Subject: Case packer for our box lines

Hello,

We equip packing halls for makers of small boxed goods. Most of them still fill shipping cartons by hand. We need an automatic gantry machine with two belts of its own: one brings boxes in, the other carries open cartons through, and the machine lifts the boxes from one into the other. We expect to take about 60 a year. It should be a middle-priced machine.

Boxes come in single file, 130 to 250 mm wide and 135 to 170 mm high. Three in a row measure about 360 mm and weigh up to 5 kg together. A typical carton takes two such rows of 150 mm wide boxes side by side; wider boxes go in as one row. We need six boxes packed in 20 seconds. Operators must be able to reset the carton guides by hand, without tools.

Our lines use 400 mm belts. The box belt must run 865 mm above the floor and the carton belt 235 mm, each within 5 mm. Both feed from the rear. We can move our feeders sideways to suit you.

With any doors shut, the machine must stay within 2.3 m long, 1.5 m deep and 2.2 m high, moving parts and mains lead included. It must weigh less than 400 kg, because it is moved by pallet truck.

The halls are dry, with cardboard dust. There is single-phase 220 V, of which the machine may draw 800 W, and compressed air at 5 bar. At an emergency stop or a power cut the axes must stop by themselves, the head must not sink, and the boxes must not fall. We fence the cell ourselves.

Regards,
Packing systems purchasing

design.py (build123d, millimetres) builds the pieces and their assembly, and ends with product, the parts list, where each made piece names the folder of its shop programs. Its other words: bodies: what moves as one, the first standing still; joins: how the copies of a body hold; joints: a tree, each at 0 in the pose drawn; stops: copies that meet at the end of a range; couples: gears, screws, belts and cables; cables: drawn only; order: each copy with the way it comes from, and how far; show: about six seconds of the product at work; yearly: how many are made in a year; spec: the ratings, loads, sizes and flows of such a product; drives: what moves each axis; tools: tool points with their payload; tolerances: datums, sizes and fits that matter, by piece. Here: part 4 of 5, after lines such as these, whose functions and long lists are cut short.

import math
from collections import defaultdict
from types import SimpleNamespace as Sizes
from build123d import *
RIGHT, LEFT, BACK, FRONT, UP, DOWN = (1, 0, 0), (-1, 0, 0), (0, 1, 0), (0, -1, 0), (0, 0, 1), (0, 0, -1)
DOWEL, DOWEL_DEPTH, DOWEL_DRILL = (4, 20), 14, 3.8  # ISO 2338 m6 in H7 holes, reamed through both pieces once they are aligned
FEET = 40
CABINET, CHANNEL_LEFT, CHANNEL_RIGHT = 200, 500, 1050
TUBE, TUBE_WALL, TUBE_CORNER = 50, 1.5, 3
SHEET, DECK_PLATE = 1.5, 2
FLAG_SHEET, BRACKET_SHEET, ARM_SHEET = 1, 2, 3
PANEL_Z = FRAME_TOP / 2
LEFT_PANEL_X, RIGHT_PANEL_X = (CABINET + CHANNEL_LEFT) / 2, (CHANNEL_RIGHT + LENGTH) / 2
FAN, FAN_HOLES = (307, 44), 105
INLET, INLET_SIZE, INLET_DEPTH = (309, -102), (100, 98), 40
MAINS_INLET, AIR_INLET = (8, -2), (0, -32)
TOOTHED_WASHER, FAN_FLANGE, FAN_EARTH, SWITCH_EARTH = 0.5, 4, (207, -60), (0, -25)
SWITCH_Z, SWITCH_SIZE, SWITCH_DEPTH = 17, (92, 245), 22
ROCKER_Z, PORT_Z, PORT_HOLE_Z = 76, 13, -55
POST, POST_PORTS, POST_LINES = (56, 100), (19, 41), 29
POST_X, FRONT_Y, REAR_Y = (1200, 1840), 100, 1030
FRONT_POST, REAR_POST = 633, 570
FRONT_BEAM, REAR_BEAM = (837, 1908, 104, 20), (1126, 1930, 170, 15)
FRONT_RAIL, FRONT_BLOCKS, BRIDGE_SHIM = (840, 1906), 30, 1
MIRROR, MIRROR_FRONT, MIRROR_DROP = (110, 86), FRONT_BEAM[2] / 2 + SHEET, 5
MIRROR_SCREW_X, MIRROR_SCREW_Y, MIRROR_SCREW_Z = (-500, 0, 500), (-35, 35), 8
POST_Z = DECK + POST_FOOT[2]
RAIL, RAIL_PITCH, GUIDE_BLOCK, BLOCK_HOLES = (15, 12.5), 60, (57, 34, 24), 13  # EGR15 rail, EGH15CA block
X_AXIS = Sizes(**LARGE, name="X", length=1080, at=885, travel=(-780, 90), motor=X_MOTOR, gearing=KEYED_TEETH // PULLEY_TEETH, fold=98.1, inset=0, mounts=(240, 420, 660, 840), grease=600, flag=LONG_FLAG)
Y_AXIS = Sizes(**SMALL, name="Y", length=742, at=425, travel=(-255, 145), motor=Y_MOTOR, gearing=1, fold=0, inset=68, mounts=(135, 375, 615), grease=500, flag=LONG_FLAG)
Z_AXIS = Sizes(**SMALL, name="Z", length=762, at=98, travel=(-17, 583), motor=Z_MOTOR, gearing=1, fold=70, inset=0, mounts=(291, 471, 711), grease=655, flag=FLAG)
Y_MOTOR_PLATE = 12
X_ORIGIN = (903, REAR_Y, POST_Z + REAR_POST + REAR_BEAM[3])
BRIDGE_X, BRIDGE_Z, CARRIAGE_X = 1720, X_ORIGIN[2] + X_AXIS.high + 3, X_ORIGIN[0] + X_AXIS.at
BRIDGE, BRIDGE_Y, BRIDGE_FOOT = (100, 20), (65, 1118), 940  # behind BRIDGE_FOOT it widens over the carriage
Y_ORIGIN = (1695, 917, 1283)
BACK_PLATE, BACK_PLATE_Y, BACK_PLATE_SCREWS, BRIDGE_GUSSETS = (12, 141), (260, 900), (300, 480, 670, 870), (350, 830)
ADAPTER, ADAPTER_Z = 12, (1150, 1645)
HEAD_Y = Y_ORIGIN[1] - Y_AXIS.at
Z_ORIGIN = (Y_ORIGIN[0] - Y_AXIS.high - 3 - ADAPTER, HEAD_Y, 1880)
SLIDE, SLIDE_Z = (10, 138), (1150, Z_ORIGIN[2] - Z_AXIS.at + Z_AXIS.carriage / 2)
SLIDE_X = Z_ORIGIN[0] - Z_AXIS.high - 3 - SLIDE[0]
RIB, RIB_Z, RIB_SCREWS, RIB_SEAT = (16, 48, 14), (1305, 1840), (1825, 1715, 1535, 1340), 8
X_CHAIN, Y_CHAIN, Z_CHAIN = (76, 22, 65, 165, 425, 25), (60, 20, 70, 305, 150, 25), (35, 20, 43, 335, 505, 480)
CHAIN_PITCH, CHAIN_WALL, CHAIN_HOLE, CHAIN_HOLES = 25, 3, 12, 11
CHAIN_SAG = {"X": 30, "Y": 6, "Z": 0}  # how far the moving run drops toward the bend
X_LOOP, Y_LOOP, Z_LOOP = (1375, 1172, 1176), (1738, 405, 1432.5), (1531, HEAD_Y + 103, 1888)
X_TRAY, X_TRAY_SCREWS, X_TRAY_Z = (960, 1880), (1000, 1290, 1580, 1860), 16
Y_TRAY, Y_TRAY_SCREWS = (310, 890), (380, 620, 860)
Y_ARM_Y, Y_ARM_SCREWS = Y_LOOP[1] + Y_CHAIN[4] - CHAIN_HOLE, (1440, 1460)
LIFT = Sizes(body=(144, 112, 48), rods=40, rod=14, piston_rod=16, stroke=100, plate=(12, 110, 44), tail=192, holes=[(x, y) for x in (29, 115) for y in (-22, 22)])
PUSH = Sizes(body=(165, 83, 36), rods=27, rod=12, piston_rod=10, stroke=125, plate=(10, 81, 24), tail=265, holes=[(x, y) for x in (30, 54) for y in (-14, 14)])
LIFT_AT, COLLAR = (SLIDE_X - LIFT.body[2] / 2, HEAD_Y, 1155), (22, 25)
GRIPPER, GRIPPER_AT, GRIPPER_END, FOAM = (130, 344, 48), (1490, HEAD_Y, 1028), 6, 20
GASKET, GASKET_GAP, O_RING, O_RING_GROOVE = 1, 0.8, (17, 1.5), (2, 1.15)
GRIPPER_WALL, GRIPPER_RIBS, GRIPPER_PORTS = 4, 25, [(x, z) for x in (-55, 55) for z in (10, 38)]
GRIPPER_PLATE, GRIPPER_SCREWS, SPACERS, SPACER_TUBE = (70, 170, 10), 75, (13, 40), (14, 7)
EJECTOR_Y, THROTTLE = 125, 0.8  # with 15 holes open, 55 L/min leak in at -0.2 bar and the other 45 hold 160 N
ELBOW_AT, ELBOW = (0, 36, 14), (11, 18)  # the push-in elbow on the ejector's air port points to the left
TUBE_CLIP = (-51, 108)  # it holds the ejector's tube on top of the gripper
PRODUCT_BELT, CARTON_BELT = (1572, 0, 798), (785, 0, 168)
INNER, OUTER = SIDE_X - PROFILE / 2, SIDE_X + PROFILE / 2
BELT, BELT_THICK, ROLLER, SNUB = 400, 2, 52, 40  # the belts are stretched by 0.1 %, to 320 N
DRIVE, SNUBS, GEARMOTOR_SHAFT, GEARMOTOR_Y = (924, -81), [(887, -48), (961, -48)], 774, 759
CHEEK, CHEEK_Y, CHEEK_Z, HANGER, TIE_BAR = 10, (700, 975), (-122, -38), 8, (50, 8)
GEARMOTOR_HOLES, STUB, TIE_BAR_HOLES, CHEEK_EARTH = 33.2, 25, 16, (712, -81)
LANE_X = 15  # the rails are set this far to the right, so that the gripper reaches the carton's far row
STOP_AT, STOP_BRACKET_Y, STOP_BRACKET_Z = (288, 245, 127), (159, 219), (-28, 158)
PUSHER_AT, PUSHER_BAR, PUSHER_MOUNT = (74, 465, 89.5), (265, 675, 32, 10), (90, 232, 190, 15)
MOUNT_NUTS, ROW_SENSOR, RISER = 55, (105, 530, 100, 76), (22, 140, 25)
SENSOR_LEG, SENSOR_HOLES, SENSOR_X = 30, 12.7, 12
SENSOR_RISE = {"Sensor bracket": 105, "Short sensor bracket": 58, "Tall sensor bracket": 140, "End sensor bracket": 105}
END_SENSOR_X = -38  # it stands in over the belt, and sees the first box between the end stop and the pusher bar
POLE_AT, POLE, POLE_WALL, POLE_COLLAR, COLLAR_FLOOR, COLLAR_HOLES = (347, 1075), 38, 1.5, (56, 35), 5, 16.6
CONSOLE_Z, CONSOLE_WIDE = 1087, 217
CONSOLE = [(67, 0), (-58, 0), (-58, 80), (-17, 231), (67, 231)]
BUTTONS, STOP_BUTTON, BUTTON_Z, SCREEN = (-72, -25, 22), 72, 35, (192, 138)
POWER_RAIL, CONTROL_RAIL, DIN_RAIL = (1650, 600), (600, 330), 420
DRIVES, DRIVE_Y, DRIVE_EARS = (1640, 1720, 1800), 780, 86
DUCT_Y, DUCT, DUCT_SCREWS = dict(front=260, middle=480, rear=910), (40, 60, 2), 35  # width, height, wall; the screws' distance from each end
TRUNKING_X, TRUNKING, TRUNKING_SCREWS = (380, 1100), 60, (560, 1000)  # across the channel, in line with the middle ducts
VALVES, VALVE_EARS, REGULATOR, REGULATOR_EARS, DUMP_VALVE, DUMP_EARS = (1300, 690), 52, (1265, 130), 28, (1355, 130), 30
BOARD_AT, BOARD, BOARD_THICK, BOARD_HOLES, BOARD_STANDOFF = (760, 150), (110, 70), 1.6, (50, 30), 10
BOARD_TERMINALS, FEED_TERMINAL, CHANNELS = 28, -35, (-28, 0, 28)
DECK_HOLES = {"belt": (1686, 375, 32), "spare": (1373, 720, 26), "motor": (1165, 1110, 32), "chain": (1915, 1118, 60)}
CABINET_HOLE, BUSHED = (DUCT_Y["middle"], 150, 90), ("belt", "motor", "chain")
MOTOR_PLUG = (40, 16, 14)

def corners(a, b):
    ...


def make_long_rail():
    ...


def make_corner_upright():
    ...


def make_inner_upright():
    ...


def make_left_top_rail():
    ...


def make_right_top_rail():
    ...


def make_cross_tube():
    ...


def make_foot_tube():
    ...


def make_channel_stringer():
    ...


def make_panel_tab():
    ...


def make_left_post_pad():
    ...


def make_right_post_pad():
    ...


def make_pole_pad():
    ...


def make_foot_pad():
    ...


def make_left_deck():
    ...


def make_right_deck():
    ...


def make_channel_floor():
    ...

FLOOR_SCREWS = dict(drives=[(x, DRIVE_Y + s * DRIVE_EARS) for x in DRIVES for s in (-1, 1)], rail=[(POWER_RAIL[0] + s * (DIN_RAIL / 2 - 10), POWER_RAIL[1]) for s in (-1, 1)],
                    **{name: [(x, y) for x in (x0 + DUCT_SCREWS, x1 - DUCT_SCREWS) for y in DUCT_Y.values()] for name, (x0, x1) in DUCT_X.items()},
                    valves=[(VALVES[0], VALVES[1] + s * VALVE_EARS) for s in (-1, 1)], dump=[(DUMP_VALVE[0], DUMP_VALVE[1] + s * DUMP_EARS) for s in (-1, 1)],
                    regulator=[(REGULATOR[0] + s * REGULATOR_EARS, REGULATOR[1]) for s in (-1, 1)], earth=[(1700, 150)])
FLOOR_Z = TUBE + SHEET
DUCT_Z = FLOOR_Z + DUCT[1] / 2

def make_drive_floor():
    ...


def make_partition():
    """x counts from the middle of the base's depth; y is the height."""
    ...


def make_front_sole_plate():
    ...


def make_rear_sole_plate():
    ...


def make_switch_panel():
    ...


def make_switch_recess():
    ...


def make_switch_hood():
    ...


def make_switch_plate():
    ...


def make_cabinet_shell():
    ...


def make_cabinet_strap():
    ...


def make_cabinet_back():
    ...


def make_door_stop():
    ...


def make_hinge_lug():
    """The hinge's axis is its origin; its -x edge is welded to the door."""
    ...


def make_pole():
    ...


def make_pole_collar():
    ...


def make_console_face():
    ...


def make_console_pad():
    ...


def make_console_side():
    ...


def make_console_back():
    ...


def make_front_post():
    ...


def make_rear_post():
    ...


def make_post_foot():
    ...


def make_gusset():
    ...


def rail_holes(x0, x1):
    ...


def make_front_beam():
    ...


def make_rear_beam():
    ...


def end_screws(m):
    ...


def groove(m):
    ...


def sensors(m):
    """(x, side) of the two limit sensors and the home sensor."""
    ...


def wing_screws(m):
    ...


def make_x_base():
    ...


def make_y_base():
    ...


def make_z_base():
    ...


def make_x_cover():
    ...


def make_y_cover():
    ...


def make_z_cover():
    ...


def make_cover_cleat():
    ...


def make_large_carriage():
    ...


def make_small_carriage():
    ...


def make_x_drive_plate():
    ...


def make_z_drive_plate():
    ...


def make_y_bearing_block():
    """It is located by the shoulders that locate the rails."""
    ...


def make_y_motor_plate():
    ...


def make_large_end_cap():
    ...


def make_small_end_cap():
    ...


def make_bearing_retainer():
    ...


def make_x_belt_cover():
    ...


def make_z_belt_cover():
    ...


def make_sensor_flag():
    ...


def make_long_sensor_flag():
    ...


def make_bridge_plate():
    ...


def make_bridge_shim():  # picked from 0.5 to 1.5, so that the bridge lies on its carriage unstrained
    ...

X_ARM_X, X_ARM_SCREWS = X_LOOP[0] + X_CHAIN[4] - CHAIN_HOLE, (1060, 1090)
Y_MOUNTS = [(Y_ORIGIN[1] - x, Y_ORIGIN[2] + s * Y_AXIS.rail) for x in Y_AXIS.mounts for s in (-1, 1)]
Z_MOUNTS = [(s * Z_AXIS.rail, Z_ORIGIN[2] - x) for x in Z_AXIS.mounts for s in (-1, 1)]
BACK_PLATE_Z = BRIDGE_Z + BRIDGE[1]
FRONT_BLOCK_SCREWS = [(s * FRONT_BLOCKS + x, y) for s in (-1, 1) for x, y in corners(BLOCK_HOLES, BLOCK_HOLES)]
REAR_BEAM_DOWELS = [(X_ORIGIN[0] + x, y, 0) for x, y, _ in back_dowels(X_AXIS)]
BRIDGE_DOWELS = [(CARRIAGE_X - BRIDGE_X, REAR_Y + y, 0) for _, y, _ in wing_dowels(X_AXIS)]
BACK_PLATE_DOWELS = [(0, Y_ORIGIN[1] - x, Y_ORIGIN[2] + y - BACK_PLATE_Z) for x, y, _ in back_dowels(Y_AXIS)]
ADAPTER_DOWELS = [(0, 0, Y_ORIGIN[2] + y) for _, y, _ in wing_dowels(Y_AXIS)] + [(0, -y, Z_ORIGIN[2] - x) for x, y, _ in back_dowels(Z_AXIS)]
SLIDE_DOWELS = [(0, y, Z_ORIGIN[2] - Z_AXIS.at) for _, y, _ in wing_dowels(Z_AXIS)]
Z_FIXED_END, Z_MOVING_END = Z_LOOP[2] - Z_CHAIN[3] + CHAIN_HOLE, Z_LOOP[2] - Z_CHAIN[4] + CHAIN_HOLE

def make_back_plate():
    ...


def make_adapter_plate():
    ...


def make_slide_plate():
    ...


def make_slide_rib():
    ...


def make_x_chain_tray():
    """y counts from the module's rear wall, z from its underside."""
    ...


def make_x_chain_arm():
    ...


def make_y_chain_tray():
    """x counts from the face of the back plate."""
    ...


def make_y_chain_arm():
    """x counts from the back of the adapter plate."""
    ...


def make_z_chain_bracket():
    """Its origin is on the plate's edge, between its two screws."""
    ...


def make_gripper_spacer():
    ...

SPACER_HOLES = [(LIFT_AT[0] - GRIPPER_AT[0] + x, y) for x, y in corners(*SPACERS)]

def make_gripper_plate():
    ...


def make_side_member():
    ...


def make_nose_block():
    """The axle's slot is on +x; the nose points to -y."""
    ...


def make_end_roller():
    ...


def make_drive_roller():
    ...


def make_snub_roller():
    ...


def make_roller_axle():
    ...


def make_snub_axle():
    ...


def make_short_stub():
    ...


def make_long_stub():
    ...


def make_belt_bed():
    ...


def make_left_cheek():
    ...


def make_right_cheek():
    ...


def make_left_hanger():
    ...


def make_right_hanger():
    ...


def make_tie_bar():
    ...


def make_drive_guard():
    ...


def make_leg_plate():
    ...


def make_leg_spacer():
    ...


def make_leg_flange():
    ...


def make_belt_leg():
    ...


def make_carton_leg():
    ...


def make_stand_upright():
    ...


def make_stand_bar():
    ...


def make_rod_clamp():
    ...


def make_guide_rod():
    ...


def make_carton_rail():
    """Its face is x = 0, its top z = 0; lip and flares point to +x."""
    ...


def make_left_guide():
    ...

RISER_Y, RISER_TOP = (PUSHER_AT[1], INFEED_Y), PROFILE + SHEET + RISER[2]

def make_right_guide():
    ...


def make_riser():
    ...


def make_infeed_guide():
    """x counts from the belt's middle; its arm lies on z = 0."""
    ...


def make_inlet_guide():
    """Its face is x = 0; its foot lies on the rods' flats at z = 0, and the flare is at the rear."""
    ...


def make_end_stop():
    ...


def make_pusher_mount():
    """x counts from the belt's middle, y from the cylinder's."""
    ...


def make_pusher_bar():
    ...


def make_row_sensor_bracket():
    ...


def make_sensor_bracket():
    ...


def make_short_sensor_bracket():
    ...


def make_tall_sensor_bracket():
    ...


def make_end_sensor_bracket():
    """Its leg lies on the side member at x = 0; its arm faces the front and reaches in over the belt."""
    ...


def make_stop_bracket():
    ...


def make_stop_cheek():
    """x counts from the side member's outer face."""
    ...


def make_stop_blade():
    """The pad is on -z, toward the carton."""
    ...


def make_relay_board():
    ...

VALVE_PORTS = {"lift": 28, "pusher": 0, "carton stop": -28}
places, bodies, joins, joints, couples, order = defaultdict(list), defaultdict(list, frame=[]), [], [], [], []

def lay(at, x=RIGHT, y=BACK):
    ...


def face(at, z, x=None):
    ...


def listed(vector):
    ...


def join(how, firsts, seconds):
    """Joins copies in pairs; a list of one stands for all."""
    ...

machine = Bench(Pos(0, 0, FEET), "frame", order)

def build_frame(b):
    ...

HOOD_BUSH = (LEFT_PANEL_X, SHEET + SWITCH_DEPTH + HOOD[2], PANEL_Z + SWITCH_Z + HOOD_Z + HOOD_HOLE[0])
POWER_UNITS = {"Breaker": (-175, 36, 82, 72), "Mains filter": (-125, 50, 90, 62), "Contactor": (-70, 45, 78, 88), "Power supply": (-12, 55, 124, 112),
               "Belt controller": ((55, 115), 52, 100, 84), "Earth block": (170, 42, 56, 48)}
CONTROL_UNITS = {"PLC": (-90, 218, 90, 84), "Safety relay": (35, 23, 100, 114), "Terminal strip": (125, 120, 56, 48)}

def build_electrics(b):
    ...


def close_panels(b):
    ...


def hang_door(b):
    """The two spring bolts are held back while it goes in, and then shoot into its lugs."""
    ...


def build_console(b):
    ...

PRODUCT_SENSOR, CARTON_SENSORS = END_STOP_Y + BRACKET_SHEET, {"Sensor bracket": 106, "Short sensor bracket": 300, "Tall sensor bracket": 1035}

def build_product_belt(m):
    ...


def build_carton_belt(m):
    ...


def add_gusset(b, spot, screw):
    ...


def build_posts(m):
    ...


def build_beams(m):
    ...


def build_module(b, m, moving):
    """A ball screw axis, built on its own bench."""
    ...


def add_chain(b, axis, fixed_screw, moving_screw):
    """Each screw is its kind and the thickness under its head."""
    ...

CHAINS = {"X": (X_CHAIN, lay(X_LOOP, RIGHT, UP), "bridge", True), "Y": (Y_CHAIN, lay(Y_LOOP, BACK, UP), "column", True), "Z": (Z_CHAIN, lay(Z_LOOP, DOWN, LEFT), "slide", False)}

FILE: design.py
def build_gantry(m):
    x = m.aside(Pos(*X_ORIGIN))
    base, table = build_module(x, X_AXIS, "bridge")
    m.fit("X module", x, UP, 130)
    m.screws("Cap M6x16", [(X_ORIGIN[0] + u, REAR_Y + s * X_AXIS.rail, X_ORIGIN[2] - 8) for u in X_AXIS.mounts for s in (-1, 1)], UP, then=[(0, 0, -100), (0, 250, 0)])
    m.dowels([(u, REAR_Y + v, X_ORIGIN[2] - REAR_BEAM[3] + DOWEL[1] + 2) for u, v, _ in REAR_BEAM_DOWELS], UP, base)
    rail_z, wall = BRIDGE_Z - BRIDGE_SHIM - GUIDE_BLOCK[2], REAR_Y + X_AXIS.wide / 2
    m.put("Support rail", [(0, FRONT_Y, rail_z)], UP)  # the follower: its screws are tightened as the bridge is run along it
    m.screws("Cap M4x16", [(u, FRONT_Y, rail_z + RAIL[1] - 5.3) for u in rail_holes(*FRONT_RAIL)], DOWN)
    m.put("Guide block", [(BRIDGE_X + s * FRONT_BLOCKS, FRONT_Y, rail_z) for s in (-1, 1)], RIGHT, 260, "bridge")
    m.put("Bridge shim", [(BRIDGE_X, FRONT_Y, BRIDGE_Z - BRIDGE_SHIM)], UP, 20, "bridge")
    m.put("X chain tray", [(0, wall, X_ORIGIN[2])], BACK)
    m.screws("Button M4x10", [(u, wall + SHEET, X_ORIGIN[2] + X_TRAY_Z) for u in X_TRAY_SCREWS], FRONT)

    g, back = m.aside(body="bridge"), Y_ORIGIN[0] + BACK_PLATE[0]
    g.put("Bridge plate", [(BRIDGE_X, 0, BRIDGE_Z)], UP)
    g.put("Back plate", [(Y_ORIGIN[0], 0, BACK_PLATE_Z)], UP)
    g.screws("Cap M6x25", [(back - BACK_PLATE[0] / 2, y, BRIDGE_Z + 7) for y in BACK_PLATE_SCREWS], UP)
    for y in BRIDGE_GUSSETS:
        add_gusset(g, Pos(back, y, BACK_PLATE_Z), ("Cap M6x25", BRIDGE[1] - 7))
    m.fit("bridge", g, UP, 60)
    b = m.within(Pos(), "bridge")
    b.screws("Cap M6x25", [(CARRIAGE_X + u, REAR_Y + v, BACK_PLATE_Z - 7) for u, v in wing_screws(X_AXIS)], DOWN)
    b.dowels([(BRIDGE_X + u, v, BRIDGE_Z - DOWEL[1] / 2) for u, v, _ in BRIDGE_DOWELS], DOWN, table)
    b.screws("Cap M4x20", [(BRIDGE_X + u, FRONT_Y + v, BACK_PLATE_Z - 5.5 - BRIDGE_SHIM) for u, v in FRONT_BLOCK_SCREWS], DOWN)
    b.put("X chain arm", [(X_ARM_X, 0, BACK_PLATE_Z)], UP)
    b.screws("Cap M5x16", [(X_ARM_X, y, BACK_PLATE_Z + 7) for y in X_ARM_SCREWS], DOWN)
    y = b.aside(face(Y_ORIGIN, LEFT, FRONT))
    base, table = build_module(y, Y_AXIS, "column")
    b.fit("Y module", y, UP, 160)
    b.screws("Cap M6x20", [(back, v, z) for v, z in Y_MOUNTS], LEFT)
    b.dowels([(back - DOWEL[1], v, BACK_PLATE_Z + z) for _, v, z in BACK_PLATE_DOWELS], LEFT, base)

    c, rear = m.within(Pos(), "column"), Z_ORIGIN[0] + ADAPTER
    c.put("Adapter plate", [(Z_ORIGIN[0], HEAD_Y, 0)], LEFT)
    c.screws("Cap M5x16", [(Z_ORIGIN[0] + 5.5, HEAD_Y + v, Y_ORIGIN[2] + z) for v, z in wing_screws(Y_AXIS)], RIGHT)
    c.dowels([(Z_ORIGIN[0] + DOWEL[1] + 1, HEAD_Y + v, w) for _, v, w in ADAPTER_DOWELS[:2]], RIGHT, table)
    z = c.aside(face(Z_ORIGIN, LEFT, DOWN))
    base, table = build_module(z, Z_AXIS, "slide")
    c.fit("Z module", z, LEFT, 120)
    c.screws("Cap M6x20", [(rear, HEAD_Y + v, w) for v, w in Z_MOUNTS], LEFT)
    c.dowels([(rear - DOWEL[1], HEAD_Y + v, w) for _, v, w in ADAPTER_DOWELS[2:]], LEFT, base)
    c.put("Y chain arm", [(rear, Y_ARM_Y, 0)], RIGHT)
    c.screws("Cap M4x12", [(rear + 3, Y_ARM_Y, w) for w in Y_ARM_SCREWS], LEFT)
    b.put("Y chain tray", [(Y_ORIGIN[0], 0, BACK_PLATE_Z + BACK_PLATE[1])], RIGHT, 100)
    b.screws("Button M4x10", [(back - BACK_PLATE[0] / 2, v, BACK_PLATE_Z + BACK_PLATE[1] + SHEET) for v in Y_TRAY_SCREWS], DOWN)

    s, edge = m.within(Pos(), "slide"), HEAD_Y + SLIDE[1] / 2
    s.put("Slide plate", [(SLIDE_X, HEAD_Y, 0)], LEFT)
    s.screws("Cap M5x16", [(SLIDE_X + 5, HEAD_Y + v, Z_ORIGIN[2] - Z_AXIS.at + w) for w, v in wing_screws(Z_AXIS)], RIGHT)
    s.dowels([(SLIDE_X + DOWEL[1], HEAD_Y + v, w) for _, v, w in SLIDE_DOWELS], RIGHT, table)
    s.put("Slide rib", [(SLIDE_X, HEAD_Y, 0)], LEFT)
    s.screws("Cap M5x16", [(SLIDE_X - RIB_SEAT, HEAD_Y, w) for w in RIB_SCREWS], RIGHT)
    for bench, u, w in ((c, rear - ADAPTER / 2, Z_FIXED_END), (s, SLIDE_X + SLIDE[0] / 2, Z_MOVING_END)):
        bench.put("Z chain bracket", [(u, edge, w)], BACK)
        bench.screws("Button M4x10", [(u, edge + 2, w + k * 8) for k in (-1, 1)], FRONT)
    g, lift, top = s.aside(body="gripper"), face(LIFT_AT, LEFT, UP), GRIPPER_AT[2] + GRIPPER[2]
    g.step(g.add("Lift cylinder", lift, body="slide") + g.add("Lift cylinder rods", lift), UP, 60)
    g.put("Stop collar", [(LIFT_AT[0], HEAD_Y + k * LIFT.rods, LIFT_AT[2] + LIFT.tail) for k in (-1, 1)], UP, 30)
    g.put("Gripper spacer", [(GRIPPER_AT[0] + u, HEAD_Y + v, top + GRIPPER_PLATE[2]) for u, v in SPACER_HOLES], DOWN)
    g.put("Gripper plate", [(*GRIPPER_AT[:2], top)], DOWN)
    g.screws("Cap M6x70", [(GRIPPER_AT[0] + u, HEAD_Y + v, top + 6.5) for u, v in SPACER_HOLES], UP)
    p = g.aside(Pos(*GRIPPER_AT))
    chamber = p.put("Gripper body", [(0, 0, 0)], UP)
    for k in (-1, 1):
        end = p.within(lay((0, k * GRIPPER[1] / 2, 0), (-k, 0, 0), UP))
        end.put("Gripper gasket", [(0, 0, 0)], UP)
        end.put("Gripper end", [(0, 0, GASKET_GAP)], UP)
        end.screws("Button M4x16", [(u, w, GASKET_GAP + GRIPPER_END) for u, w in GRIPPER_PORTS], DOWN)
    join("glue", p.put("Gripper foam", [(0, 0, -FOAM)], DOWN), chamber)
    join("glue", p.put("Cable clip", [(*TUBE_CLIP, GRIPPER[2])], UP, 20), chamber)
    p.put("O ring", [(0, EJECTOR_Y, GRIPPER[2] + O_RING_GROOVE[1] / 2)], UP, 20)
    p.put("Vacuum ejector", [(0, EJECTOR_Y, GRIPPER[2])], UP)
    p.screws("Cap M4x12", [(k * GRIPPER_RIBS, EJECTOR_Y, GRIPPER[2] + 4) for k in (-1, 1)], DOWN)
    g.fit("gripper", p, DOWN, 60)
    g.screws("Cap M5x20", [(GRIPPER_AT[0] + u, HEAD_Y + v, top + GRIPPER_PLATE[2]) for u, v in corners(GRIPPER_RIBS, GRIPPER_SCREWS)], DOWN)
    s.fit("head", g, LEFT, 160)
    s.screws("Cap M6x50", [(SLIDE_X - LIFT.body[2] + 7, HEAD_Y + v, LIFT_AT[2] + w) for w, v in LIFT.holes], RIGHT)
    s.joint("lift", "slide", "gripper", LIFT_AT, DOWN, range=[0, LIFT.stroke])

    add_chain(m, "X", ("Button M4x8", SHEET), ("Cap M4x14", 7))
    add_chain(b, "Y", ("Button M4x8", SHEET), ("Button M4x10", ARM_SHEET))
    add_chain(c, "Z", ("Button M4x8", BRACKET_SHEET), ("Button M4x8", BRACKET_SHEET))
    x0, x1 = FRONT_BEAM[:2]
    front, low = FRONT_Y - MIRROR_FRONT, POST_Z + FRONT_POST
    m.put("Mirror cover", [lay(((x0 + x1) / 2, front, low - MIRROR_DROP + MIRROR[1] / 2), RIGHT, DOWN)], FRONT, 130)
    for u, way in ((x0 - SHEET, RIGHT), (x1 + SHEET, LEFT)):
        m.screws("Button M4x10", [(u, FRONT_Y + v, low + MIRROR_SCREW_Z) for v in MIRROR_SCREW_Y], way)
    m.screws("Button M4x10", [((x0 + x1) / 2 + u, front, low + MIRROR_SCREW_Z) for u in MIRROR_SCREW_X], BACK)


BOX_WIDE, BOX_HIGH, CARTON_FLOOR = 150, 140, 4
PICK_X = PRODUCT_BELT[0] - INNER + BOX_WIDE / 2 - GRIPPER_AT[0]
PLACE_X = CARTON_BELT[0] + LANE_X - BOX_WIDE / 2 - 1 - GRIPPER_AT[0]
PICK_Z = GRIPPER_AT[2] - 0.75 * FOAM - (PRODUCT_BELT[2] + ROLLER / 2 + BELT_THICK + BOX_HIGH)
PLACE_Z = PICK_Z + PRODUCT_BELT[2] - CARTON_BELT[2] - CARTON_FLOOR - LIFT.stroke

build_frame(machine)
build_electrics(machine)
build_console(machine)
build_carton_belt(machine)
build_posts(machine)
build_product_belt(machine)
build_beams(machine)
build_gantry(machine)
close_panels(machine)
hang_door(machine)


def copies(name, piece):
    return [place * piece for place in places[name]]

# ---- Cables and air tubes
# Mains, 220 V 10 A: cord, C14 inlet, C10 breaker, two-pole rocker, filter. The filter feeds the cabinet fan (20 W), the 24 V supply and the contactor.
#   All mains terminals lie behind the partition and the screwed panels, or in the switch hood; the leads between are sheathed, and cross the channel in the trunking.
# Earth: inlet, stud on the drive floor, fan panel and earth block; from the block to the filter, supply, drives, belt controllers, switch plate, both conveyors, the bridge and the column.
# Drive power, 220 V behind the contactor: X, Y and Z drives (8.5 A peak each) and two belt controllers (40 W each). Every motor lead has an earth core.
#   Each drive has a motor lead and an encoder lead; those of Y run through the X chain, those of Z through the X and Y chains.
#   Its own braking resistor takes what the motor gives back as X stops and as Z goes down.
# Control, 24 V 5 A (2.8 A drawn) from the rail supply to the terminal strip: PLC, touch screen, safety relay, sensors, the ejector's two valves.
#   PLC outputs, 19 of 24: pulse, direction and enable to each drive, six valve coils, the ejector's suction and blow-off, and K2 and K3, which start the belts.
#   The two limit sensors of each axis also go straight to its drive's overtravel inputs, which stop it at peak torque.
# Z brake, 0.3 A: only the Z drive's brake output pulls K1, so the brake lifts only while that drive holds torque, and falls on an alarm, a lost enable or lost power.
#   A two-way suppressor across its coil lets it fall quickly.
# Stop: both contacts of the stop button go to the safety relay, which drops the contactor, the dump valve, and the 24 V of the valve coils and the relay board.
#   X and Y have no holding brake: without power or enable, or on an alarm, each drive's dynamic brake shorts its motor's windings and so stops the axis.
#   The third push button resets it; the PLC then keeps all outputs off until start is pressed.
# Air, 5 bar: inlet, filter regulator, dump valve, valve bank, and two tubes to each cylinder. Without current each valve vents both ports.
#   A pilot check valve in the lift's raising port then keeps the gripper from falling, while nothing presses it down.
#   The ejector is fed from ahead of the dump valve and its suction valve latches, so that a stop drops no boxes; a blow-off pulse lets them go.

cables, laid = [], defaultdict(int)
OVERHEAD, CABINET_RUN, AIR_PORT = 230, 70, FLOOR_Z + 112  # where the wires pass over the units and in front of the control rail; the regulator's ports
CHAIN_FINISH, EARTH_FINISH, AIR_FINISH = "#1d2026 plastic", "green and yellow plastic", "#2c55b8 plastic"
# What the chains carry, side by side, with its diameter. Each line has 1 or more to its neighbours, and is tied to the comb at both ends.
Z_LINES = {"lift up": 6, "lift down": 6, "ejector": 6, "head": 5}
Y_LINES = {"Z sensors": 3, "earth": 3, **Z_LINES, "Z brake": 4, "Z encoder": 5, "Z motor": 5}
LINES = {"X": {"Y motor": 5, "Y encoder": 5, "Y sensors": 3, **Y_LINES}, "Y": Y_LINES, "Z": Z_LINES}


def wire(d, *way, finish="black rubber"):
    """way: corners, which are rounded to 4 d or to their fourth number, and the names of the bodies that carry the corners after them."""
    spots, body, through = [], "frame", []
    for p in way:
        if isinstance(p, str):
            body = p
        else:
            spots.append((body, Vector(p[:3]), p[3] if len(p) > 3 else 4 * d))
    legs = [b[1] - a[1] for a, b in zip(spots, spots[1:])]
    cuts = [0, *[spot[2] * math.tan(math.radians(come.get_angle(go)) / 2) for spot, come, go in zip(spots[1:], legs, legs[1:])], 0]
    shares = [min(1, leg.length / (a + b + 0.01)) for leg, a, b in zip(legs, cuts, cuts[1:])]
    for k, (body, p, _) in enumerate(spots):
        sides = max(k - 1, 0), min(k, len(legs) - 1)
        for side, s in zip(sides, (-1, 1)):
            leg = legs[side]
            at = machine.point(p + leg.normalized() * s * cuts[k] * min(shares[i] for i in sides))
            if not through or math.dist(at, through[-1][1]) > 1:
                through.append([body, at, listed(leg.normalized())])
    cables.append({"d": d, "finish": finish, "through": through})


def lane(axis, line):
    """How far a line lies from the middle of a chain."""
    names, sizes, room = list(LINES[axis]), list(LINES[axis].values()), CHAINS[axis][0][0] - 2 * CHAIN_WALL
    k = names.index(line)
    return (k + 1) * (room - sum(sizes)) / (len(sizes) + 1) + sum(sizes[:k]) + sizes[k] / 2 - room / 2


def through_chain(axis, side):
    """From the fixed end to the moving one, at side from the chain's middle."""
    (_, _, bend, fixed, moving, end), spot, body, bend_moves = CHAINS[axis]
    r, top = bend - CHAIN_SAG[axis] / 2, bend - CHAIN_SAG[axis]
    arc = [(-r, -bend, r), (-r, top, r)]
    way = [(fixed, -bend), (fixed - end, -bend), body, (1, -bend), *arc, (2, top), (moving - 2 * CHAIN_PITCH, bend), (moving, bend)] if bend_moves else [(fixed, -bend), *arc, (-1, bend), body, (moving - end, bend), (moving, bend)]
    return [p if isinstance(p, str) else (*(spot * Pos(*p[:2], side)).position, *p[2:]) for p in way]


def power_terminal(name, side, along=0, copy=0):
    """A terminal on the power rail and a point above it; side -1 is the front."""
    at, _, high, deep = POWER_UNITS[name]
    x, y = POWER_RAIL[0] + (at[copy] if isinstance(at, tuple) else at) + along, POWER_RAIL[1] + side * (high / 2 - 7)
    return [(x, y, FLOOR_Z + 0.65 * deep), (x, y, OVERHEAD)]


def control_terminal(name, side, along=0):
    """A terminal on the control rail and a point in front of it; side -1 is the lower one."""
    at, _, high, deep = CONTROL_UNITS[name]
    y, z = CONTROL_RAIL[0] + at + along, CONTROL_RAIL[1] + side * (high / 2 - 7)
    return [(CABINET - SHEET - 0.65 * deep, y, z), (CABINET_RUN, y, z)]


def board_terminal(x, side):
    y, z = BOARD_AT[0] - x, BOARD_AT[1] + side * BOARD_TERMINALS
    return [(CABINET - SHEET - BOARD_STANDOFF - BOARD_THICK, y, z), (CABINET_RUN, y, z)]


def drive_socket(axis, socket):
    x, y = DRIVES["XYZ".index(axis)], DRIVE_Y + {"earth": -71, "mains": -55, "control": -26, "limits": -14, "brake": 12, "motor": 24, "encoder": 55}[socket]
    return [(x, y, FLOOR_Z + (150 if socket == "earth" else 162)), (x, y, OVERHEAD + 50)]


def valve_port(valve, side):
    x, y = VALVES[0] + side * 10, VALVES[1] + VALVE_PORTS[valve]
    return [(x, y, FLOOR_Z + 66), (x, y, OVERHEAD)]


def in_duct(duct, x0, x1, top=OVERHEAD):
    """Down into a duct at x0, along the next free place of its bundle, and up out of it at x1."""
    laid[duct] += 1
    r, turn = math.sqrt(laid[duct]), 2.4 * laid[duct]
    y, z = DUCT_Y[duct] + 2.2 * r * math.cos(turn), DUCT_Z + 2.9 * r * math.sin(turn)
    return [(x0, y, OVERHEAD), (x0, y, z), (x1, y, z), (x1, y, top)]


def from_cabinet(x, top=OVERHEAD):
    """Out of the cabinet, through the trunking under the carton belt, and up out of the middle duct at x."""
    _, (x0, y, z), *rest = in_duct("middle", TRUNKING_X[0] - 45, x, top)
    high = z - DUCT_Z + CABINET_HOLE[1] - 10
    return [(CABINET_RUN, y, high), (CABINET + TUBE, y, high), (x0, y, z), *rest]


def to_switch(x, side, end):
    """From the middle duct at x, through the trunking, into the switch hood, and to a terminal."""
    way = in_duct("middle", x, LEFT_PANEL_X - 15 + 4 * side)[:-1]
    u, y, z = HOOD_BUSH[0] + 6.5 * side, HOOD_BUSH[1], HOOD_BUSH[2] + 6 * (side == 0)
    return [*way, (way[-1][0], 380, way[-1][2]), (u, y + 70, z), (u, y - 14, z), end]


def to_console(side):
    y, z, _ = CABINET_HOLE
    x, v = POLE_AT[0] + side, POLE_AT[1]
    return [(CABINET_RUN, y + side, z + 25), (x, y + side, z + 25), (x, v, z + 25), (x, v, CONSOLE_Z + BUTTON_Z)]


def up_to_bridge(line):
    """Up behind the right rear post, through the X chain, and forward along the bridge."""
    (x, y, _), side = DECK_HOLES["chain"], lane("X", line)
    x, y, end = x + 4 * (-1) ** list(LINES["X"]).index(line), y + 0.7 * side, X_LOOP[0] + X_CHAIN[4] + 60 + side
    low, high = X_LOOP[2] - X_CHAIN[2], X_LOOP[2] + X_CHAIN[2]
    return [(x, y, OVERHEAD + 50), (x, y, 650), (x, X_LOOP[1] + side, 800), (x, X_LOOP[1] + side, low), *through_chain("X", -side), (end, X_LOOP[1] + side, high), (end, 1070, high)]


def up_to_column(line):
    side = lane("Y", line)
    return [*up_to_bridge(line), (Y_LOOP[0] + side, 930, Y_LOOP[2] - Y_CHAIN[2]), *through_chain("Y", side)]


def down_to_slide(line):
    y, z = Z_LOOP[1] + lane("Z", line), Y_LOOP[2] + Y_CHAIN[2]
    return [*up_to_column(line), (Y_LOOP[0] + lane("Y", line), y, z), (Z_LOOP[0] + Z_CHAIN[2], y, z), *through_chain("Z", lane("Z", line))]


def plugged(d, body, cable, lead):
    """A cable and a motor's own lead; their plug lies half-way between the last corner of one and the first of the other."""
    start, end = Vector(cable[-1]), Vector(lead[0])
    middle, way = (start + end) / 2, (end - start).normalized()
    machine.put("Motor plug", [face(middle, way.cross(Vector(BACK)), way)], {"frame": DOWN, "bridge": RIGHT, "column": FRONT}[body], 40, body)
    wire(d, *cable, tuple(middle - way * MOTOR_PLUG[0] / 2))
    wire(d, body, tuple(middle + way * MOTOR_PLUG[0] / 2), *lead)


def up_to_belt(u, v):
    """The loom from the deck to the right side of the product belt."""
    x, y, _ = DECK_HOLES["belt"]
    return [(a + u, b + v, z) for a, b, z in ((x, y, OVERHEAD + 80), (x, y, 520), (x + 40, y + 10, 620), (x + 55, y + 20, 700))]


def back(points):
    return points[::-1]


def lay_chains():
    for axis, ((wide, high, *_), _, _, bend_moves) in CHAINS.items():
        for side in (-1, -1 / 3, 1 / 3, 1):
            way = through_chain(axis, side * (wide - high) / 2)
            wire(high, {"X": "frame", "Y": "bridge", "Z": "column"}[axis], *(way[1:4] if bend_moves else way[3:6]), finish=CHAIN_FINISH)


def lay_mains():
    x, z = RIGHT_PANEL_X + INLET[0] + MAINS_INLET[0], PANEL_Z + INLET[1] + MAINS_INLET[1]
    pins, rocker = INLET_DEPTH + 22, PANEL_Z + SWITCH_Z + ROCKER_Z
    wire(8, (x, INLET_DEPTH - 74, z), (x, -70, z), (1905, -70, 75), (1935, -50, 45), (1880, -30, 4 - FEET), (1880, 60, 4 - FEET))
    wire(7, (x - 6, pins, z), (x - 6, 110, z), (1790, 180, OVERHEAD), *in_duct("front", 1790, 1450), *back(power_terminal("Breaker", -1, -9)))
    for name, along, x0, side in (("Breaker", 9, 1484, -1), ("Mains filter", 0, 1525, 1)):
        wire(7, *power_terminal(name, -side, along), *to_switch(x0, side, (LEFT_PANEL_X + 6.5 * side, SWITCH_DEPTH - SHEET + 24, rocker)))
    wire(5, *power_terminal("Mains filter", 1, 15), *back(power_terminal("Contactor", -1, -14)))
    wire(5, *power_terminal("Mains filter", 1), *back(power_terminal("Power supply", 1)))
    fan = (RIGHT_PANEL_X + FAN[0] - 56, PANEL_Z + FAN[1])
    wire(4, *power_terminal("Mains filter", 1, -15), *in_duct("front", 1510, 1750), (fan[0], 90, fan[1]), (fan[0], SHEET + 38, fan[1]))
    for k, axis in enumerate("XYZ"):
        wire(6, *power_terminal("Contactor", 1, 7 * k - 2), *back(drive_socket(axis, "mains")))
    for k in (0, 1):
        wire(5, *power_terminal("Contactor", 1, 6 * k - 16), *back(power_terminal("Belt controller", 1, 0, k)))


def earth(*way):
    wire(3, *way, finish=EARTH_FINISH)


def lay_earth():
    x, z = RIGHT_PANEL_X + INLET[0] + MAINS_INLET[0], PANEL_Z + INLET[1] + MAINS_INLET[1]
    stud, on_fan = FLOOR_SCREWS["earth"][0], (RIGHT_PANEL_X + FAN_EARTH[0], PANEL_Z + FAN_EARTH[1])
    ways = [power_terminal("Earth block", side, 6 * k - 18) for side in (1, -1) for k in range(7)]
    earth((x + 6, INLET_DEPTH + 22, z), (x + 6, 90, z), (*stud, z), (*stud, FLOOR_Z + 12))
    earth((*stud, FLOOR_Z + 9), (on_fan[0], 110, FLOOR_Z + 9), (on_fan[0], 70, on_fan[1]), (on_fan[0], SHEET + 10, on_fan[1]))
    earth((*stud, FLOOR_Z + 12), (*stud, OVERHEAD), *in_duct("front", stud[0], 1830), *back(ways.pop()))
    for end in (*[drive_socket(axis, "earth") for axis in "XYZ"], power_terminal("Power supply", 1, 14), power_terminal("Belt controller", 1, 14, 0), power_terminal("Belt controller", 1, 14, 1)):
        earth(*ways.pop(0), *back(end))
    earth(*ways.pop(), *in_duct("middle", 1832, 1545), *back(power_terminal("Mains filter", -1, 20)))
    earth(*ways.pop(), *to_switch(1826, 0, (LEFT_PANEL_X + SWITCH_EARTH[0], SWITCH_DEPTH + 10, PANEL_Z + SWITCH_Z + SWITCH_EARTH[1])))
    (x, y, z), (u, v, w) = [(at[0] + OUTER + 12, CHEEK_EARTH[0], at[2] + CHEEK_EARTH[1]) for at in (CARTON_BELT, PRODUCT_BELT)]
    earth(*ways.pop(), *in_duct("middle", 1820, 1170, 150), (1170, 560, 150), (1080, y, z), (x, y, z))
    earth(*ways.pop(), *in_duct("middle", 1814, 1690), *up_to_belt(-6, -3), (u + 20, 620, w), (u + 20, v, w), (u, v, w))
    v, w = end_screws(Y_AXIS)[0]
    lug = [(Y_ORIGIN[0] - w, Y_ORIGIN[1] + Y_MOTOR_PLATE + out, Y_ORIGIN[2] - v) for out in (0, 30)]
    earth(*ways.pop(0), *up_to_bridge("earth"), (1780, 990, lug[0][2]), *back(lug))
    x, low, high = Y_LOOP[0] + lane("Y", "earth"), Y_LOOP[2] - Y_CHAIN[2], Y_LOOP[2] + Y_CHAIN[2]
    earth("bridge", *lug, (x, 955, low), *through_chain("Y", lane("Y", "earth")), (x, 600, high), (1630, HEAD_Y + 55, 1570), (1630, HEAD_Y + 55, Z_ORIGIN[2]))


def lay_control():
    wire(6, *control_terminal("Terminal strip", -1, -55), *from_cabinet(1638), *back(power_terminal("Power supply", -1)))
    wire(8, *control_terminal("Terminal strip", 1, -40), *back(control_terminal("PLC", 1, 60)))
    wire(4, *control_terminal("Terminal strip", 1, -55), *back(control_terminal("Safety relay", 1, 6)))
    wire(3, *control_terminal("Safety relay", 1, -6), *back(control_terminal("PLC", 1, 90)))
    wire(4, *control_terminal("Safety relay", -1, -9), *from_cabinet(1594), *back(power_terminal("Contactor", -1, 14)))
    wire(4, *control_terminal("Safety relay", -1, 9), *back(board_terminal(FEED_TERMINAL, 1)))
    wire(4, *control_terminal("Safety relay", -1, 4.5), *from_cabinet(1345), (*DUMP_VALVE, OVERHEAD), (*DUMP_VALVE, FLOOR_Z + 95))
    for start, x, d in ((control_terminal("Safety relay", -1, -4.5), VALVES[0] - 55, 3), (control_terminal("PLC", -1, -20), VALVES[0] + 55, 6)):
        y = VALVES[1] + VALVE_PORTS["carton stop"]
        wire(d, *start, *from_cabinet(x), (x, y, OVERHEAD), (x, y, FLOOR_Z + 52))
    wire(4, *control_terminal("PLC", -1, 80), *back(board_terminal(-5, 1)))
    wire(3, *board_terminal(5, 1), *from_cabinet(DRIVES[2] - 10), *back(drive_socket("Z", "brake")))
    for k, axis in enumerate("XYZ"):
        wire(6, *control_terminal("PLC", -1, 10 * k - 60), *from_cabinet(DRIVES[k] + 8), *back(drive_socket(axis, "control")))
        wire(3, *control_terminal("Terminal strip", 1, 40 + 5 * k), *from_cabinet(DRIVES[k] + 16), *back(drive_socket(axis, "limits")))
    for k in (0, 1):
        end = power_terminal("Belt controller", -1, -14, k)
        wire(4, *board_terminal(CHANNELS[k + 1], -1), *from_cabinet(end[0][0]), *back(end))
    wire(3, *control_terminal("Terminal strip", -1, 40), *from_cabinet(REGULATOR[0]), (REGULATOR[0], 200, OVERHEAD + 15), (*REGULATOR, OVERHEAD + 15), (*REGULATOR, FLOOR_Z + 170))
    x, y, z = HOOD_BUSH
    wire(4, *control_terminal("PLC", -1, -80), (CABINET_RUN, 455, 170), (300, 455, 170), (x, y + 70, z - 6), (x, y - 14, z - 6), (x, SWITCH_DEPTH + 14, PANEL_Z + SWITCH_Z + PORT_Z))
    x, z = POLE_AT[0] + CONSOLE[1][0], CONSOLE_Z + BUTTON_Z
    wire(5, *control_terminal("PLC", 1, -60), *to_console(6)[:-1], (POLE_AT[0] + 6, POLE_AT[1], CONSOLE_Z + 90), (POLE_AT[0] + 30, POLE_AT[1], CONSOLE_Z + 137), (POLE_AT[0] - 12.4, POLE_AT[1], CONSOLE_Z + 148.7))
    wire(4, *control_terminal("Safety relay", -1), *to_console(0), (x + 75, POLE_AT[1] + STOP_BUTTON, z), (x + 44, POLE_AT[1] + STOP_BUTTON, z))
    for k, y in enumerate(BUTTONS):
        wire(3, *(control_terminal("Safety relay", 1) if k == 2 else control_terminal("Terminal strip", 1, 10 * k)), *to_console(-4 - 3 * k), (x + 75, POLE_AT[1] + y, z), (x + 38, POLE_AT[1] + y, z))


def lay_gantry():
    (x, y, _), clipped, riser = DECK_HOLES["motor"], POST_X[0] - POST[0] / 2 - 6.5, DECK_HOLES["chain"][0]
    for socket, side, run, lead in (("motor", 3.5, [(1122, 1000, 1072)], [(1055, 1000, 1084), (959, 1000, 1082), (959, REAR_Y - 11, 1082)]),
                                    ("encoder", -3.5, [(1115, REAR_Y, 1072), (1085, REAR_Y, 1082)], [(1011, REAR_Y, 1082), (996, REAR_Y, 1082)])):
        plugged(6, "frame", [*drive_socket("X", socket), *in_duct("rear", DRIVES[0] + 2 * side, x), (x, y + side, OVERHEAD + 50), (x, y + side, 525), (clipped, REAR_Y + 26 + side, 560),
                             (clipped, REAR_Y + 22 + side, 610), (clipped, REAR_Y + side, 636), (clipped, REAR_Y + side, 1035), *run], lead)
    for socket, y, top in (("motor", 72, 1692), ("encoder", 101, 1690)):
        y, z = Y_ORIGIN[1] + y, Y_ORIGIN[2]
        way = up_to_bridge(f"Y {socket}")
        plugged(5, "bridge", [*drive_socket("Y", socket), *in_duct("rear", DRIVES[1], riser), *way, (way[-1][0], y, z), (1790, y, z)], [(1720, y, z), (top, y, z)])
    for line, start, z, top, y in (("Z motor", drive_socket("Z", "motor") + in_duct("rear", DRIVES[2], riser), 1784, 1685, HEAD_Y + 6),
                                   ("Z encoder", drive_socket("Z", "encoder") + in_duct("rear", DRIVES[2] + 8, riser), 1755, 1683, HEAD_Y - 12),
                                   ("Z brake", board_terminal(CHANNELS[0], -1) + from_cabinet(riser), 1788, 1685, HEAD_Y - 30)):
        near = HEAD_Y + (y - HEAD_Y + 12) / 3
        plugged(LINES["Y"][line], "column", [*start, *up_to_column(line), (Y_LOOP[0] + lane("Y", line), 600, Y_LOOP[2] + Y_CHAIN[2]), (1650, y + 50, 1575), (1648, y, 1645)],
                [(1700, y, 1722), (1714, near - 22, 1810), (1703, near - 10, 1855), (1714, near + 25, 1848), (1727, near + 10, z), (top, near, z)])
    rear, low = REAR_Y + X_AXIS.wide / 2 + 8, X_ORIGIN[2] + 8
    for k, (x, _) in enumerate(sensors(X_AXIS)):
        x += X_ORIGIN[0]
        hole = (max(riser + 14, x), rear - 4 * k)
        wire(3, *control_terminal("Terminal strip", -1, 5 * k - 45), *from_cabinet(riser), (*hole, OVERHEAD), (*hole, 1000), (hole[0], rear + 4, 1060), (hole[0], rear, low),
             *[(x, rear, low)] * (x < hole[0]), (x, rear, X_ORIGIN[2] + groove(X_AXIS) - 12))
    x, top = Y_ORIGIN[0] - groove(Y_AXIS) + 7, Y_ORIGIN[2] + Y_AXIS.wide / 2 + 13.5
    ys = sorted((Y_ORIGIN[1] - at for at, _ in sensors(Y_AXIS)), reverse=True)
    wire(3, *control_terminal("Terminal strip", -1, -30), *from_cabinet(riser), *up_to_bridge("Y sensors"), (x, 950, top + 20), (x, ys[0], top + 20), (x, ys[0], top))
    for a, b in zip(ys, ys[1:]):
        wire(3, "bridge", (x, a, top), (x, a, top + 14), (x, b, top + 14), (x, b, top))
    x, behind = Z_ORIGIN[0] - groove(Z_AXIS) + 12, Z_ORIGIN[0] + ADAPTER + 12
    ends = [[(x, HEAD_Y - side * (Z_AXIS.wide / 2 + 8), Z_ORIGIN[2] - at), (x + 14, HEAD_Y - side * (Z_AXIS.wide / 2 + 8), Z_ORIGIN[2] - at)] for at, side in sensors(Z_AXIS)]
    wire(3, *control_terminal("Terminal strip", -1, -25), *from_cabinet(riser), *up_to_column("Z sensors"), (Y_LOOP[0] + lane("Y", "Z sensors"), 575, Y_LOOP[2] + Y_CHAIN[2]), (behind, 570, 1560), *back(ends[0]))
    wire(3, "column", *ends[0], *back(ends[1]))
    wire(3, "column", *ends[0], (behind, ends[0][0][1], 1700), (behind, ends[2][0][1], 1700), *back(ends[2]))
    side, face_x = Z_LOOP[0] - Z_CHAIN[2], LIFT_AT[0] - LIFT.body[2] / 2 - 18
    for k, (line, z) in enumerate((("lift up", LIFT_AT[2] + 12), ("lift down", LIFT_AT[2] + LIFT.body[0] - 12))):
        wire(6, *valve_port("lift", 2 * k - 1), *in_duct("rear", VALVES[0] + 20 * k - 10, riser), *down_to_slide(line), (side, Z_LOOP[1] + lane("Z", line), 1355),
             (face_x - 30, HEAD_Y + 40 - 40 * k, 1300 + 20 * k), (face_x - 30, HEAD_Y, z), (face_x, HEAD_Y, z))
    # The ejector's tube and lead each hang in a loop that has more than the lift's stroke to give.
    nozzle, z, y = HEAD_Y + EJECTOR_Y + ELBOW_AT[1], GRIPPER_AT[2] + GRIPPER[2] + ELBOW_AT[2], Z_LOOP[1] + lane("Z", "ejector")
    flank, low = GRIPPER_AT[0] + TUBE_CLIP[0], GRIPPER_AT[2] + GRIPPER[2] + 6.5  # the tube lies on top of the gripper, so that it goes into the carton within its width
    wire(6, (REGULATOR[0] + 20, REGULATOR[1] + 10, AIR_PORT), (REGULATOR[0] + 55, REGULATOR[1] + 10, AIR_PORT), (REGULATOR[0] + 55, 200, OVERHEAD), *in_duct("rear", 1335, riser), *down_to_slide("ejector"),
         (side, y, 1260), "gripper", (flank, 540, 1150), (flank, 480, 1125), (flank, 480, low), (flank, 610, low), (flank, nozzle, z), (GRIPPER_AT[0] - ELBOW[1], nozzle, z))
    y, reed, valves = Z_LOOP[1] + lane("Z", "head"), HEAD_Y + LIFT.body[1] / 2, (GRIPPER_AT[0], HEAD_Y + EJECTOR_Y - 16)
    wire(5, *control_terminal("Terminal strip", -1, -20), *from_cabinet(riser), *down_to_slide("head"), (side, y, 1255), (side - 55, y + 55, 1300), "gripper", (side - 60, y + 65, 1150),
         (side - 25, y + 30, 1200), (valves[0] - 8, valves[1], 1170), (valves[0] - 8, valves[1], z + 24))
    wire(3, "slide", (side, y, 1310), (side + 12, y, 1280), (side + 12, reed, 1280))


def lay_belts():
    x, z = RIGHT_PANEL_X + INLET[0] + AIR_INLET[0], PANEL_Z + INLET[1] + AIR_INLET[1]
    wire(8, (x, INLET_DEPTH + 22, z), (x, 150, z), (1815, 200, OVERHEAD), *in_duct("front", 1815, 1190, AIR_PORT), (1190, REGULATOR[1], AIR_PORT), (REGULATOR[0] - 20, REGULATOR[1], AIR_PORT), finish=AIR_FINISH)
    x, y = DUMP_VALVE
    wire(8, (REGULATOR[0] + 20, y - 5, AIR_PORT), (x - 45, y - 5, AIR_PORT), (x - 45, y - 5, FLOOR_Z + 40), (x - 15, y - 5, FLOOR_Z + 40), finish=AIR_FINISH)
    wire(8, (x - 8, y + 20, FLOOR_Z + 45), (x - 8, y + 70, FLOOR_Z + 45), (x - 8, y + 70, 160), (VALVES[0] + 18, 580, 160), (VALVES[0] + 18, 580, FLOOR_Z + 14), (VALVES[0] + 18, VALVES[1] - 44, FLOOR_Z + 14), finish=AIR_FINISH)
    x0, _, z0 = PRODUCT_BELT
    outside, motor_x, hole = x0 + PUSHER_AT[0] + PUSH.body[0] + 14, OUTER - CHEEK - 160, DECK_HOLES["belt"][0]
    wire(6, *power_terminal("Belt controller", -1, 12, 1), *in_duct("middle", 1777, hole - 4), *up_to_belt(-4, 4), (x0 + motor_x, 620, z0 + DRIVE[1]), (x0 + motor_x, GEARMOTOR_Y - 39, z0 + DRIVE[1]))
    y, z = 640, CARTON_BELT[2] + DRIVE[1]
    wire(6, *power_terminal("Belt controller", -1, 12, 0), *in_duct("middle", 1717, 1180, 150), (1180, 560, 150), (1120, y, z), (CARTON_BELT[0] + motor_x, y, z), (CARTON_BELT[0] + motor_x, GEARMOTOR_Y - 39, z))
    top = z0 + PUSHER_AT[2] + PUSH.body[2] / 2
    for k, along in enumerate((12, PUSH.body[0] - 12)):
        x, y = x0 + PUSHER_AT[0] + along, PUSHER_AT[1] + 9 * k - 9
        wire(6, *valve_port("pusher", 2 * k - 1), *in_duct("front", VALVES[0] + 20 * k - 10, hole + 6 * k), *up_to_belt(6 * k - 2, -3), (outside, y, z0 - 50), (outside, y, top + 12),
             *([(x + 5.5, y, top + 12)] if k else [(x + 40, y - 8, top + 12), (x + 5.5, PUSHER_AT[1], top + 12)]))
        x, y, z = CARTON_BELT[0] + STOP_AT[0] + along, STOP_AT[1] + PUSH.body[2] / 2 + 18, CARTON_BELT[2] + STOP_AT[2]
        wire(6, *valve_port("carton stop", 2 * k - 1), (x, 600, z), (x, y, z))
    y = PUSHER_AT[1] - 16
    wire(3, *control_terminal("Terminal strip", -1, 30), *from_cabinet(hole - 1), *up_to_belt(-1, 7), (outside, y, z0 - 50), (outside, y, top + 20), (outside - 60, y - 12, top + 20), (outside - 60, y - 12, top))
    x, y, z = CARTON_BELT[0] + STOP_AT[0] + 100, STOP_AT[1] + PUSH.body[2] / 2, CARTON_BELT[2] + STOP_AT[2] - 25
    wire(3, *control_terminal("Terminal strip", -1, 35), *from_cabinet(x, z), (x, y, z))
    eye, y = (x0 + OUTER + END_SENSOR_X + 3.5, PRODUCT_SENSOR + 7.5, z0 + SENSOR_RISE["End sensor bracket"]), PRODUCT_SENSOR + SENSOR_LEG + 10
    wire(3, *control_terminal("Terminal strip", -1, 0), *from_cabinet(hole + 2), *up_to_belt(2, 3), (x0 + OUTER + 30, 330, z0 - 60), (x0 + OUTER + 30, y, eye[2]),
         (eye[0] + 18, y, eye[2]), (eye[0] + 18, *eye[1:]), eye)
    eye, y = (x0 + ROW_SENSOR[0] + ROW_SENSOR[2] - 4.5, ROW_SENSOR[1] - 5.5, z0 + RISER_TOP + PUSHER_MOUNT[3] + ROW_SENSOR[3] - 18), PUSHER_AT[1] + 12
    wire(3, *control_terminal("Terminal strip", -1, 5), *from_cabinet(hole + 5), *up_to_belt(5, 3), (outside, y, z0 - 50), (outside, y, eye[2]), (eye[0] + 20, *eye[1:]), eye)
    for k, (name, y) in enumerate(CARTON_SENSORS.items()):
        eye, x = (CARTON_BELT[0] + OUTER + 15.5, y + 7.5, CARTON_BELT[2] + SENSOR_RISE[name]), 1070 + 5 * k
        wire(3, *control_terminal("Terminal strip", -1, 10 + 5 * k), *from_cabinet(1140 + 5 * k, 135), (x, DUCT_Y["middle"] + math.copysign(70, y - DUCT_Y["middle"]), 135), (x, eye[1], 135), (x, *eye[1:]), eye)


for lay_cables in (lay_chains, lay_mains, lay_earth, lay_control, lay_gantry, lay_belts):
    lay_cables()


if __name__ == "__main__":
    assembly = Compound(children=[
        *copies("Long rail", make_long_rail()),  # Long rail
        *copies("Cross tube", make_cross_tube()),  # Cross tube
        *copies("Foot tube", make_foot_tube()),  # Foot tube
        *copies("Channel stringer", make_channel_stringer()),  # Channel stringer
        *copies("Foot pad", make_foot_pad()),  # Foot pad
        *copies("Corner upright", make_corner_upright()),  # Corner upright
        *copies("Inner upright", make_inner_upright()),  # Inner upright
        *copies("Left top rail", make_left_top_rail()),  # Left top rail
        *copies("Right top rail", make_right_top_rail()),  # Right top rail
        *copies("Channel floor", make_channel_floor()),  # Channel floor
        *copies("Drive floor", make_drive_floor()),  # Drive floor
        *copies("Partition", make_partition()),  # Partition
        *copies("Pole pad", make_pole_pad()),  # Pole pad
        *copies("Left post pad", make_left_post_pad()),  # Left post pad
        *copies("Right post pad", make_right_post_pad()),  # Right post pad
        *copies("Left deck", make_left_deck()),  # Left deck
        *copies("Right deck", make_right_deck()),  # Right deck
        *copies("Panel tab", make_panel_tab()),  # Panel tab
        *copies("Switch panel", make_switch_panel()),  # Switch panel
        *copies("Switch recess", make_switch_recess()),  # Switch recess
        *copies("Switch hood", make_switch_hood()),  # Switch hood
        *copies("Cabinet shell", make_cabinet_shell()),  # Cabinet shell
        *copies("Door stop", make_door_stop()),  # Door stop
        *copies("Hinge lug", make_hinge_lug()),  # Hinge lug
        *copies("Cabinet strap", make_cabinet_strap()),  # Cabinet strap
        *copies("Cabinet back", make_cabinet_back()),  # Cabinet back
        *copies("Relay board", make_relay_board()),  # Relay board
        *copies("Switch plate", make_switch_plate()),  # Switch plate
        *copies("Pole collar", make_pole_collar()),  # Pole collar
        *copies("Pole", make_pole()),  # Pole
        *copies("Console face", make_console_face()),  # Console face
        *copies("Console pad", make_console_pad()),  # Console pad
        *copies("Console side", make_console_side()),  # Console side
        *copies("Console back", make_console_back()),  # Console back
        *copies("Side member", make_side_member()),  # Side member
        *copies("Leg spacer", make_leg_spacer()),  # Leg spacer
        *copies("Leg plate", make_leg_plate()),  # Leg plate
        *copies("Carton leg", make_carton_leg()),  # Carton leg
        *copies("Belt bed", make_belt_bed()),  # Belt bed
        *copies("Drive roller", make_drive_roller()),  # Drive roller
        *copies("Short stub", make_short_stub()),  # Short stub
        *copies("Long stub", make_long_stub()),  # Long stub
        *copies("Left cheek", make_left_cheek()),  # Left cheek
        *copies("Right cheek", make_right_cheek()),  # Right cheek
        *copies("Snub roller", make_snub_roller()),  # Snub roller
        *copies("Snub axle", make_snub_axle()),  # Snub axle
        *copies("Drive guard", make_drive_guard()),  # Drive guard
        *copies("Left hanger", make_left_hanger()),  # Left hanger

        *copies("Right hanger", make_right_hanger()),  # Right hanger
        *copies("Tie bar", make_tie_bar()),  # Tie bar
        *copies("End roller", make_end_roller()),  # End roller
        *copies("Roller axle", make_roller_axle()),  # Roller axle
        *copies("Nose block", make_nose_block()),  # Nose block
        *copies("Inlet guide", make_inlet_guide()),  # Inlet guide
        *copies("Stand upright", make_stand_upright()),  # Stand upright
        *copies("Rod clamp", make_rod_clamp()),  # Rod clamp
        *copies("Stand bar", make_stand_bar()),  # Stand bar
        *copies("Front sole plate", make_front_sole_plate()),  # Front sole plate
        *copies("Rear sole plate", make_rear_sole_plate()),  # Rear sole plate
        *copies("Sensor bracket", make_sensor_bracket()),  # Sensor bracket
        *copies("Short sensor bracket", make_short_sensor_bracket()),  # Short sensor bracket
        *copies("Tall sensor bracket", make_tall_sensor_bracket()),  # Tall sensor bracket
        *copies("Stop bracket", make_stop_bracket()),  # Stop bracket
        *copies("Stop cheek", make_stop_cheek()),  # Stop cheek
        *copies("Stop blade", make_stop_blade()),  # Stop blade
        *copies("Carton rail", make_carton_rail()),  # Carton rail
        *copies("Guide rod", make_guide_rod()),  # Guide rod
        *copies("Front post", make_front_post()),  # Front post
        *copies("Post foot", make_post_foot()),  # Post foot
        *copies("Gusset", make_gusset()),  # Gusset
        *copies("Rear post", make_rear_post()),  # Rear post
        *copies("Leg flange", make_leg_flange()),  # Leg flange
        *copies("Belt leg", make_belt_leg()),  # Belt leg
        *copies("Left guide", make_left_guide()),  # Left guide
        *copies("Right guide", make_right_guide()),  # Right guide
        *copies("Riser", make_riser()),  # Riser
        *copies("Infeed guide", make_infeed_guide()),  # Infeed guide
        *copies("End stop", make_end_stop()),  # End stop
        *copies("Pusher mount", make_pusher_mount()),  # Pusher mount
        *copies("Pusher bar", make_pusher_bar()),  # Pusher bar
        *copies("Row sensor bracket", make_row_sensor_bracket()),  # Row sensor bracket
        *copies("End sensor bracket", make_end_sensor_bracket()),  # End sensor bracket
        *copies("Front beam", make_front_beam()),  # Front beam
        *copies("Rear beam", make_rear_beam()),  # Rear beam
        *copies("X base", make_x_base()),  # X base
        *copies("Large carriage", make_large_carriage()),  # Large carriage
        *copies("X drive plate", make_x_drive_plate()),  # X drive plate
        *copies("Bearing retainer", make_bearing_retainer()),  # Bearing retainer
        *copies("Large end cap", make_large_end_cap()),  # Large end cap
        *copies("Cover cleat", make_cover_cleat()),  # Cover cleat
        *copies("X cover", make_x_cover()),  # X cover
        *copies("X belt cover", make_x_belt_cover()),  # X belt cover
        *copies("Sensor flag", make_sensor_flag()),  # Sensor flag
        *copies("Long sensor flag", make_long_sensor_flag()),  # Long sensor flag
        *copies("X chain tray", make_x_chain_tray()),  # X chain tray
        *copies("Bridge plate", make_bridge_plate()),  # Bridge plate
        *copies("Bridge shim", make_bridge_shim()),  # Bridge shim
        *copies("Back plate", make_back_plate()),  # Back plate
        *copies("X chain arm", make_x_chain_arm()),  # X chain arm
        *copies("Y base", make_y_base()),  # Y base
        *copies("Small carriage", make_small_carriage()),  # Small carriage
        *copies("Y bearing block", make_y_bearing_block()),  # Y bearing block
        *copies("Small end cap", make_small_end_cap()),  # Small end cap
        *copies("Y motor plate", make_y_motor_plate()),  # Y motor plate
        *copies("Y cover", make_y_cover()),  # Y cover
        *copies("Adapter plate", make_adapter_plate()),  # Adapter plate
        *copies("Z base", make_z_base()),  # Z base
        *copies("Z drive plate", make_z_drive_plate()),  # Z drive plate
        *copies("Z cover", make_z_cover()),  # Z cover
        *copies("Z belt cover", make_z_belt_cover()),  # Z belt cover
        *copies("Y chain arm", make_y_chain_arm()),  # Y chain arm
        *copies("Y chain tray", make_y_chain_tray()),  # Y chain tray
        *copies("Slide plate", make_slide_plate()),  # Slide plate
        *copies("Slide rib", make_slide_rib()),  # Slide rib
        *copies("Z chain bracket", make_z_chain_bracket()),  # Z chain bracket
        *copies("Gripper spacer", make_gripper_spacer()),  # Gripper spacer
        *copies("Gripper plate", make_gripper_plate()),  # Gripper plate
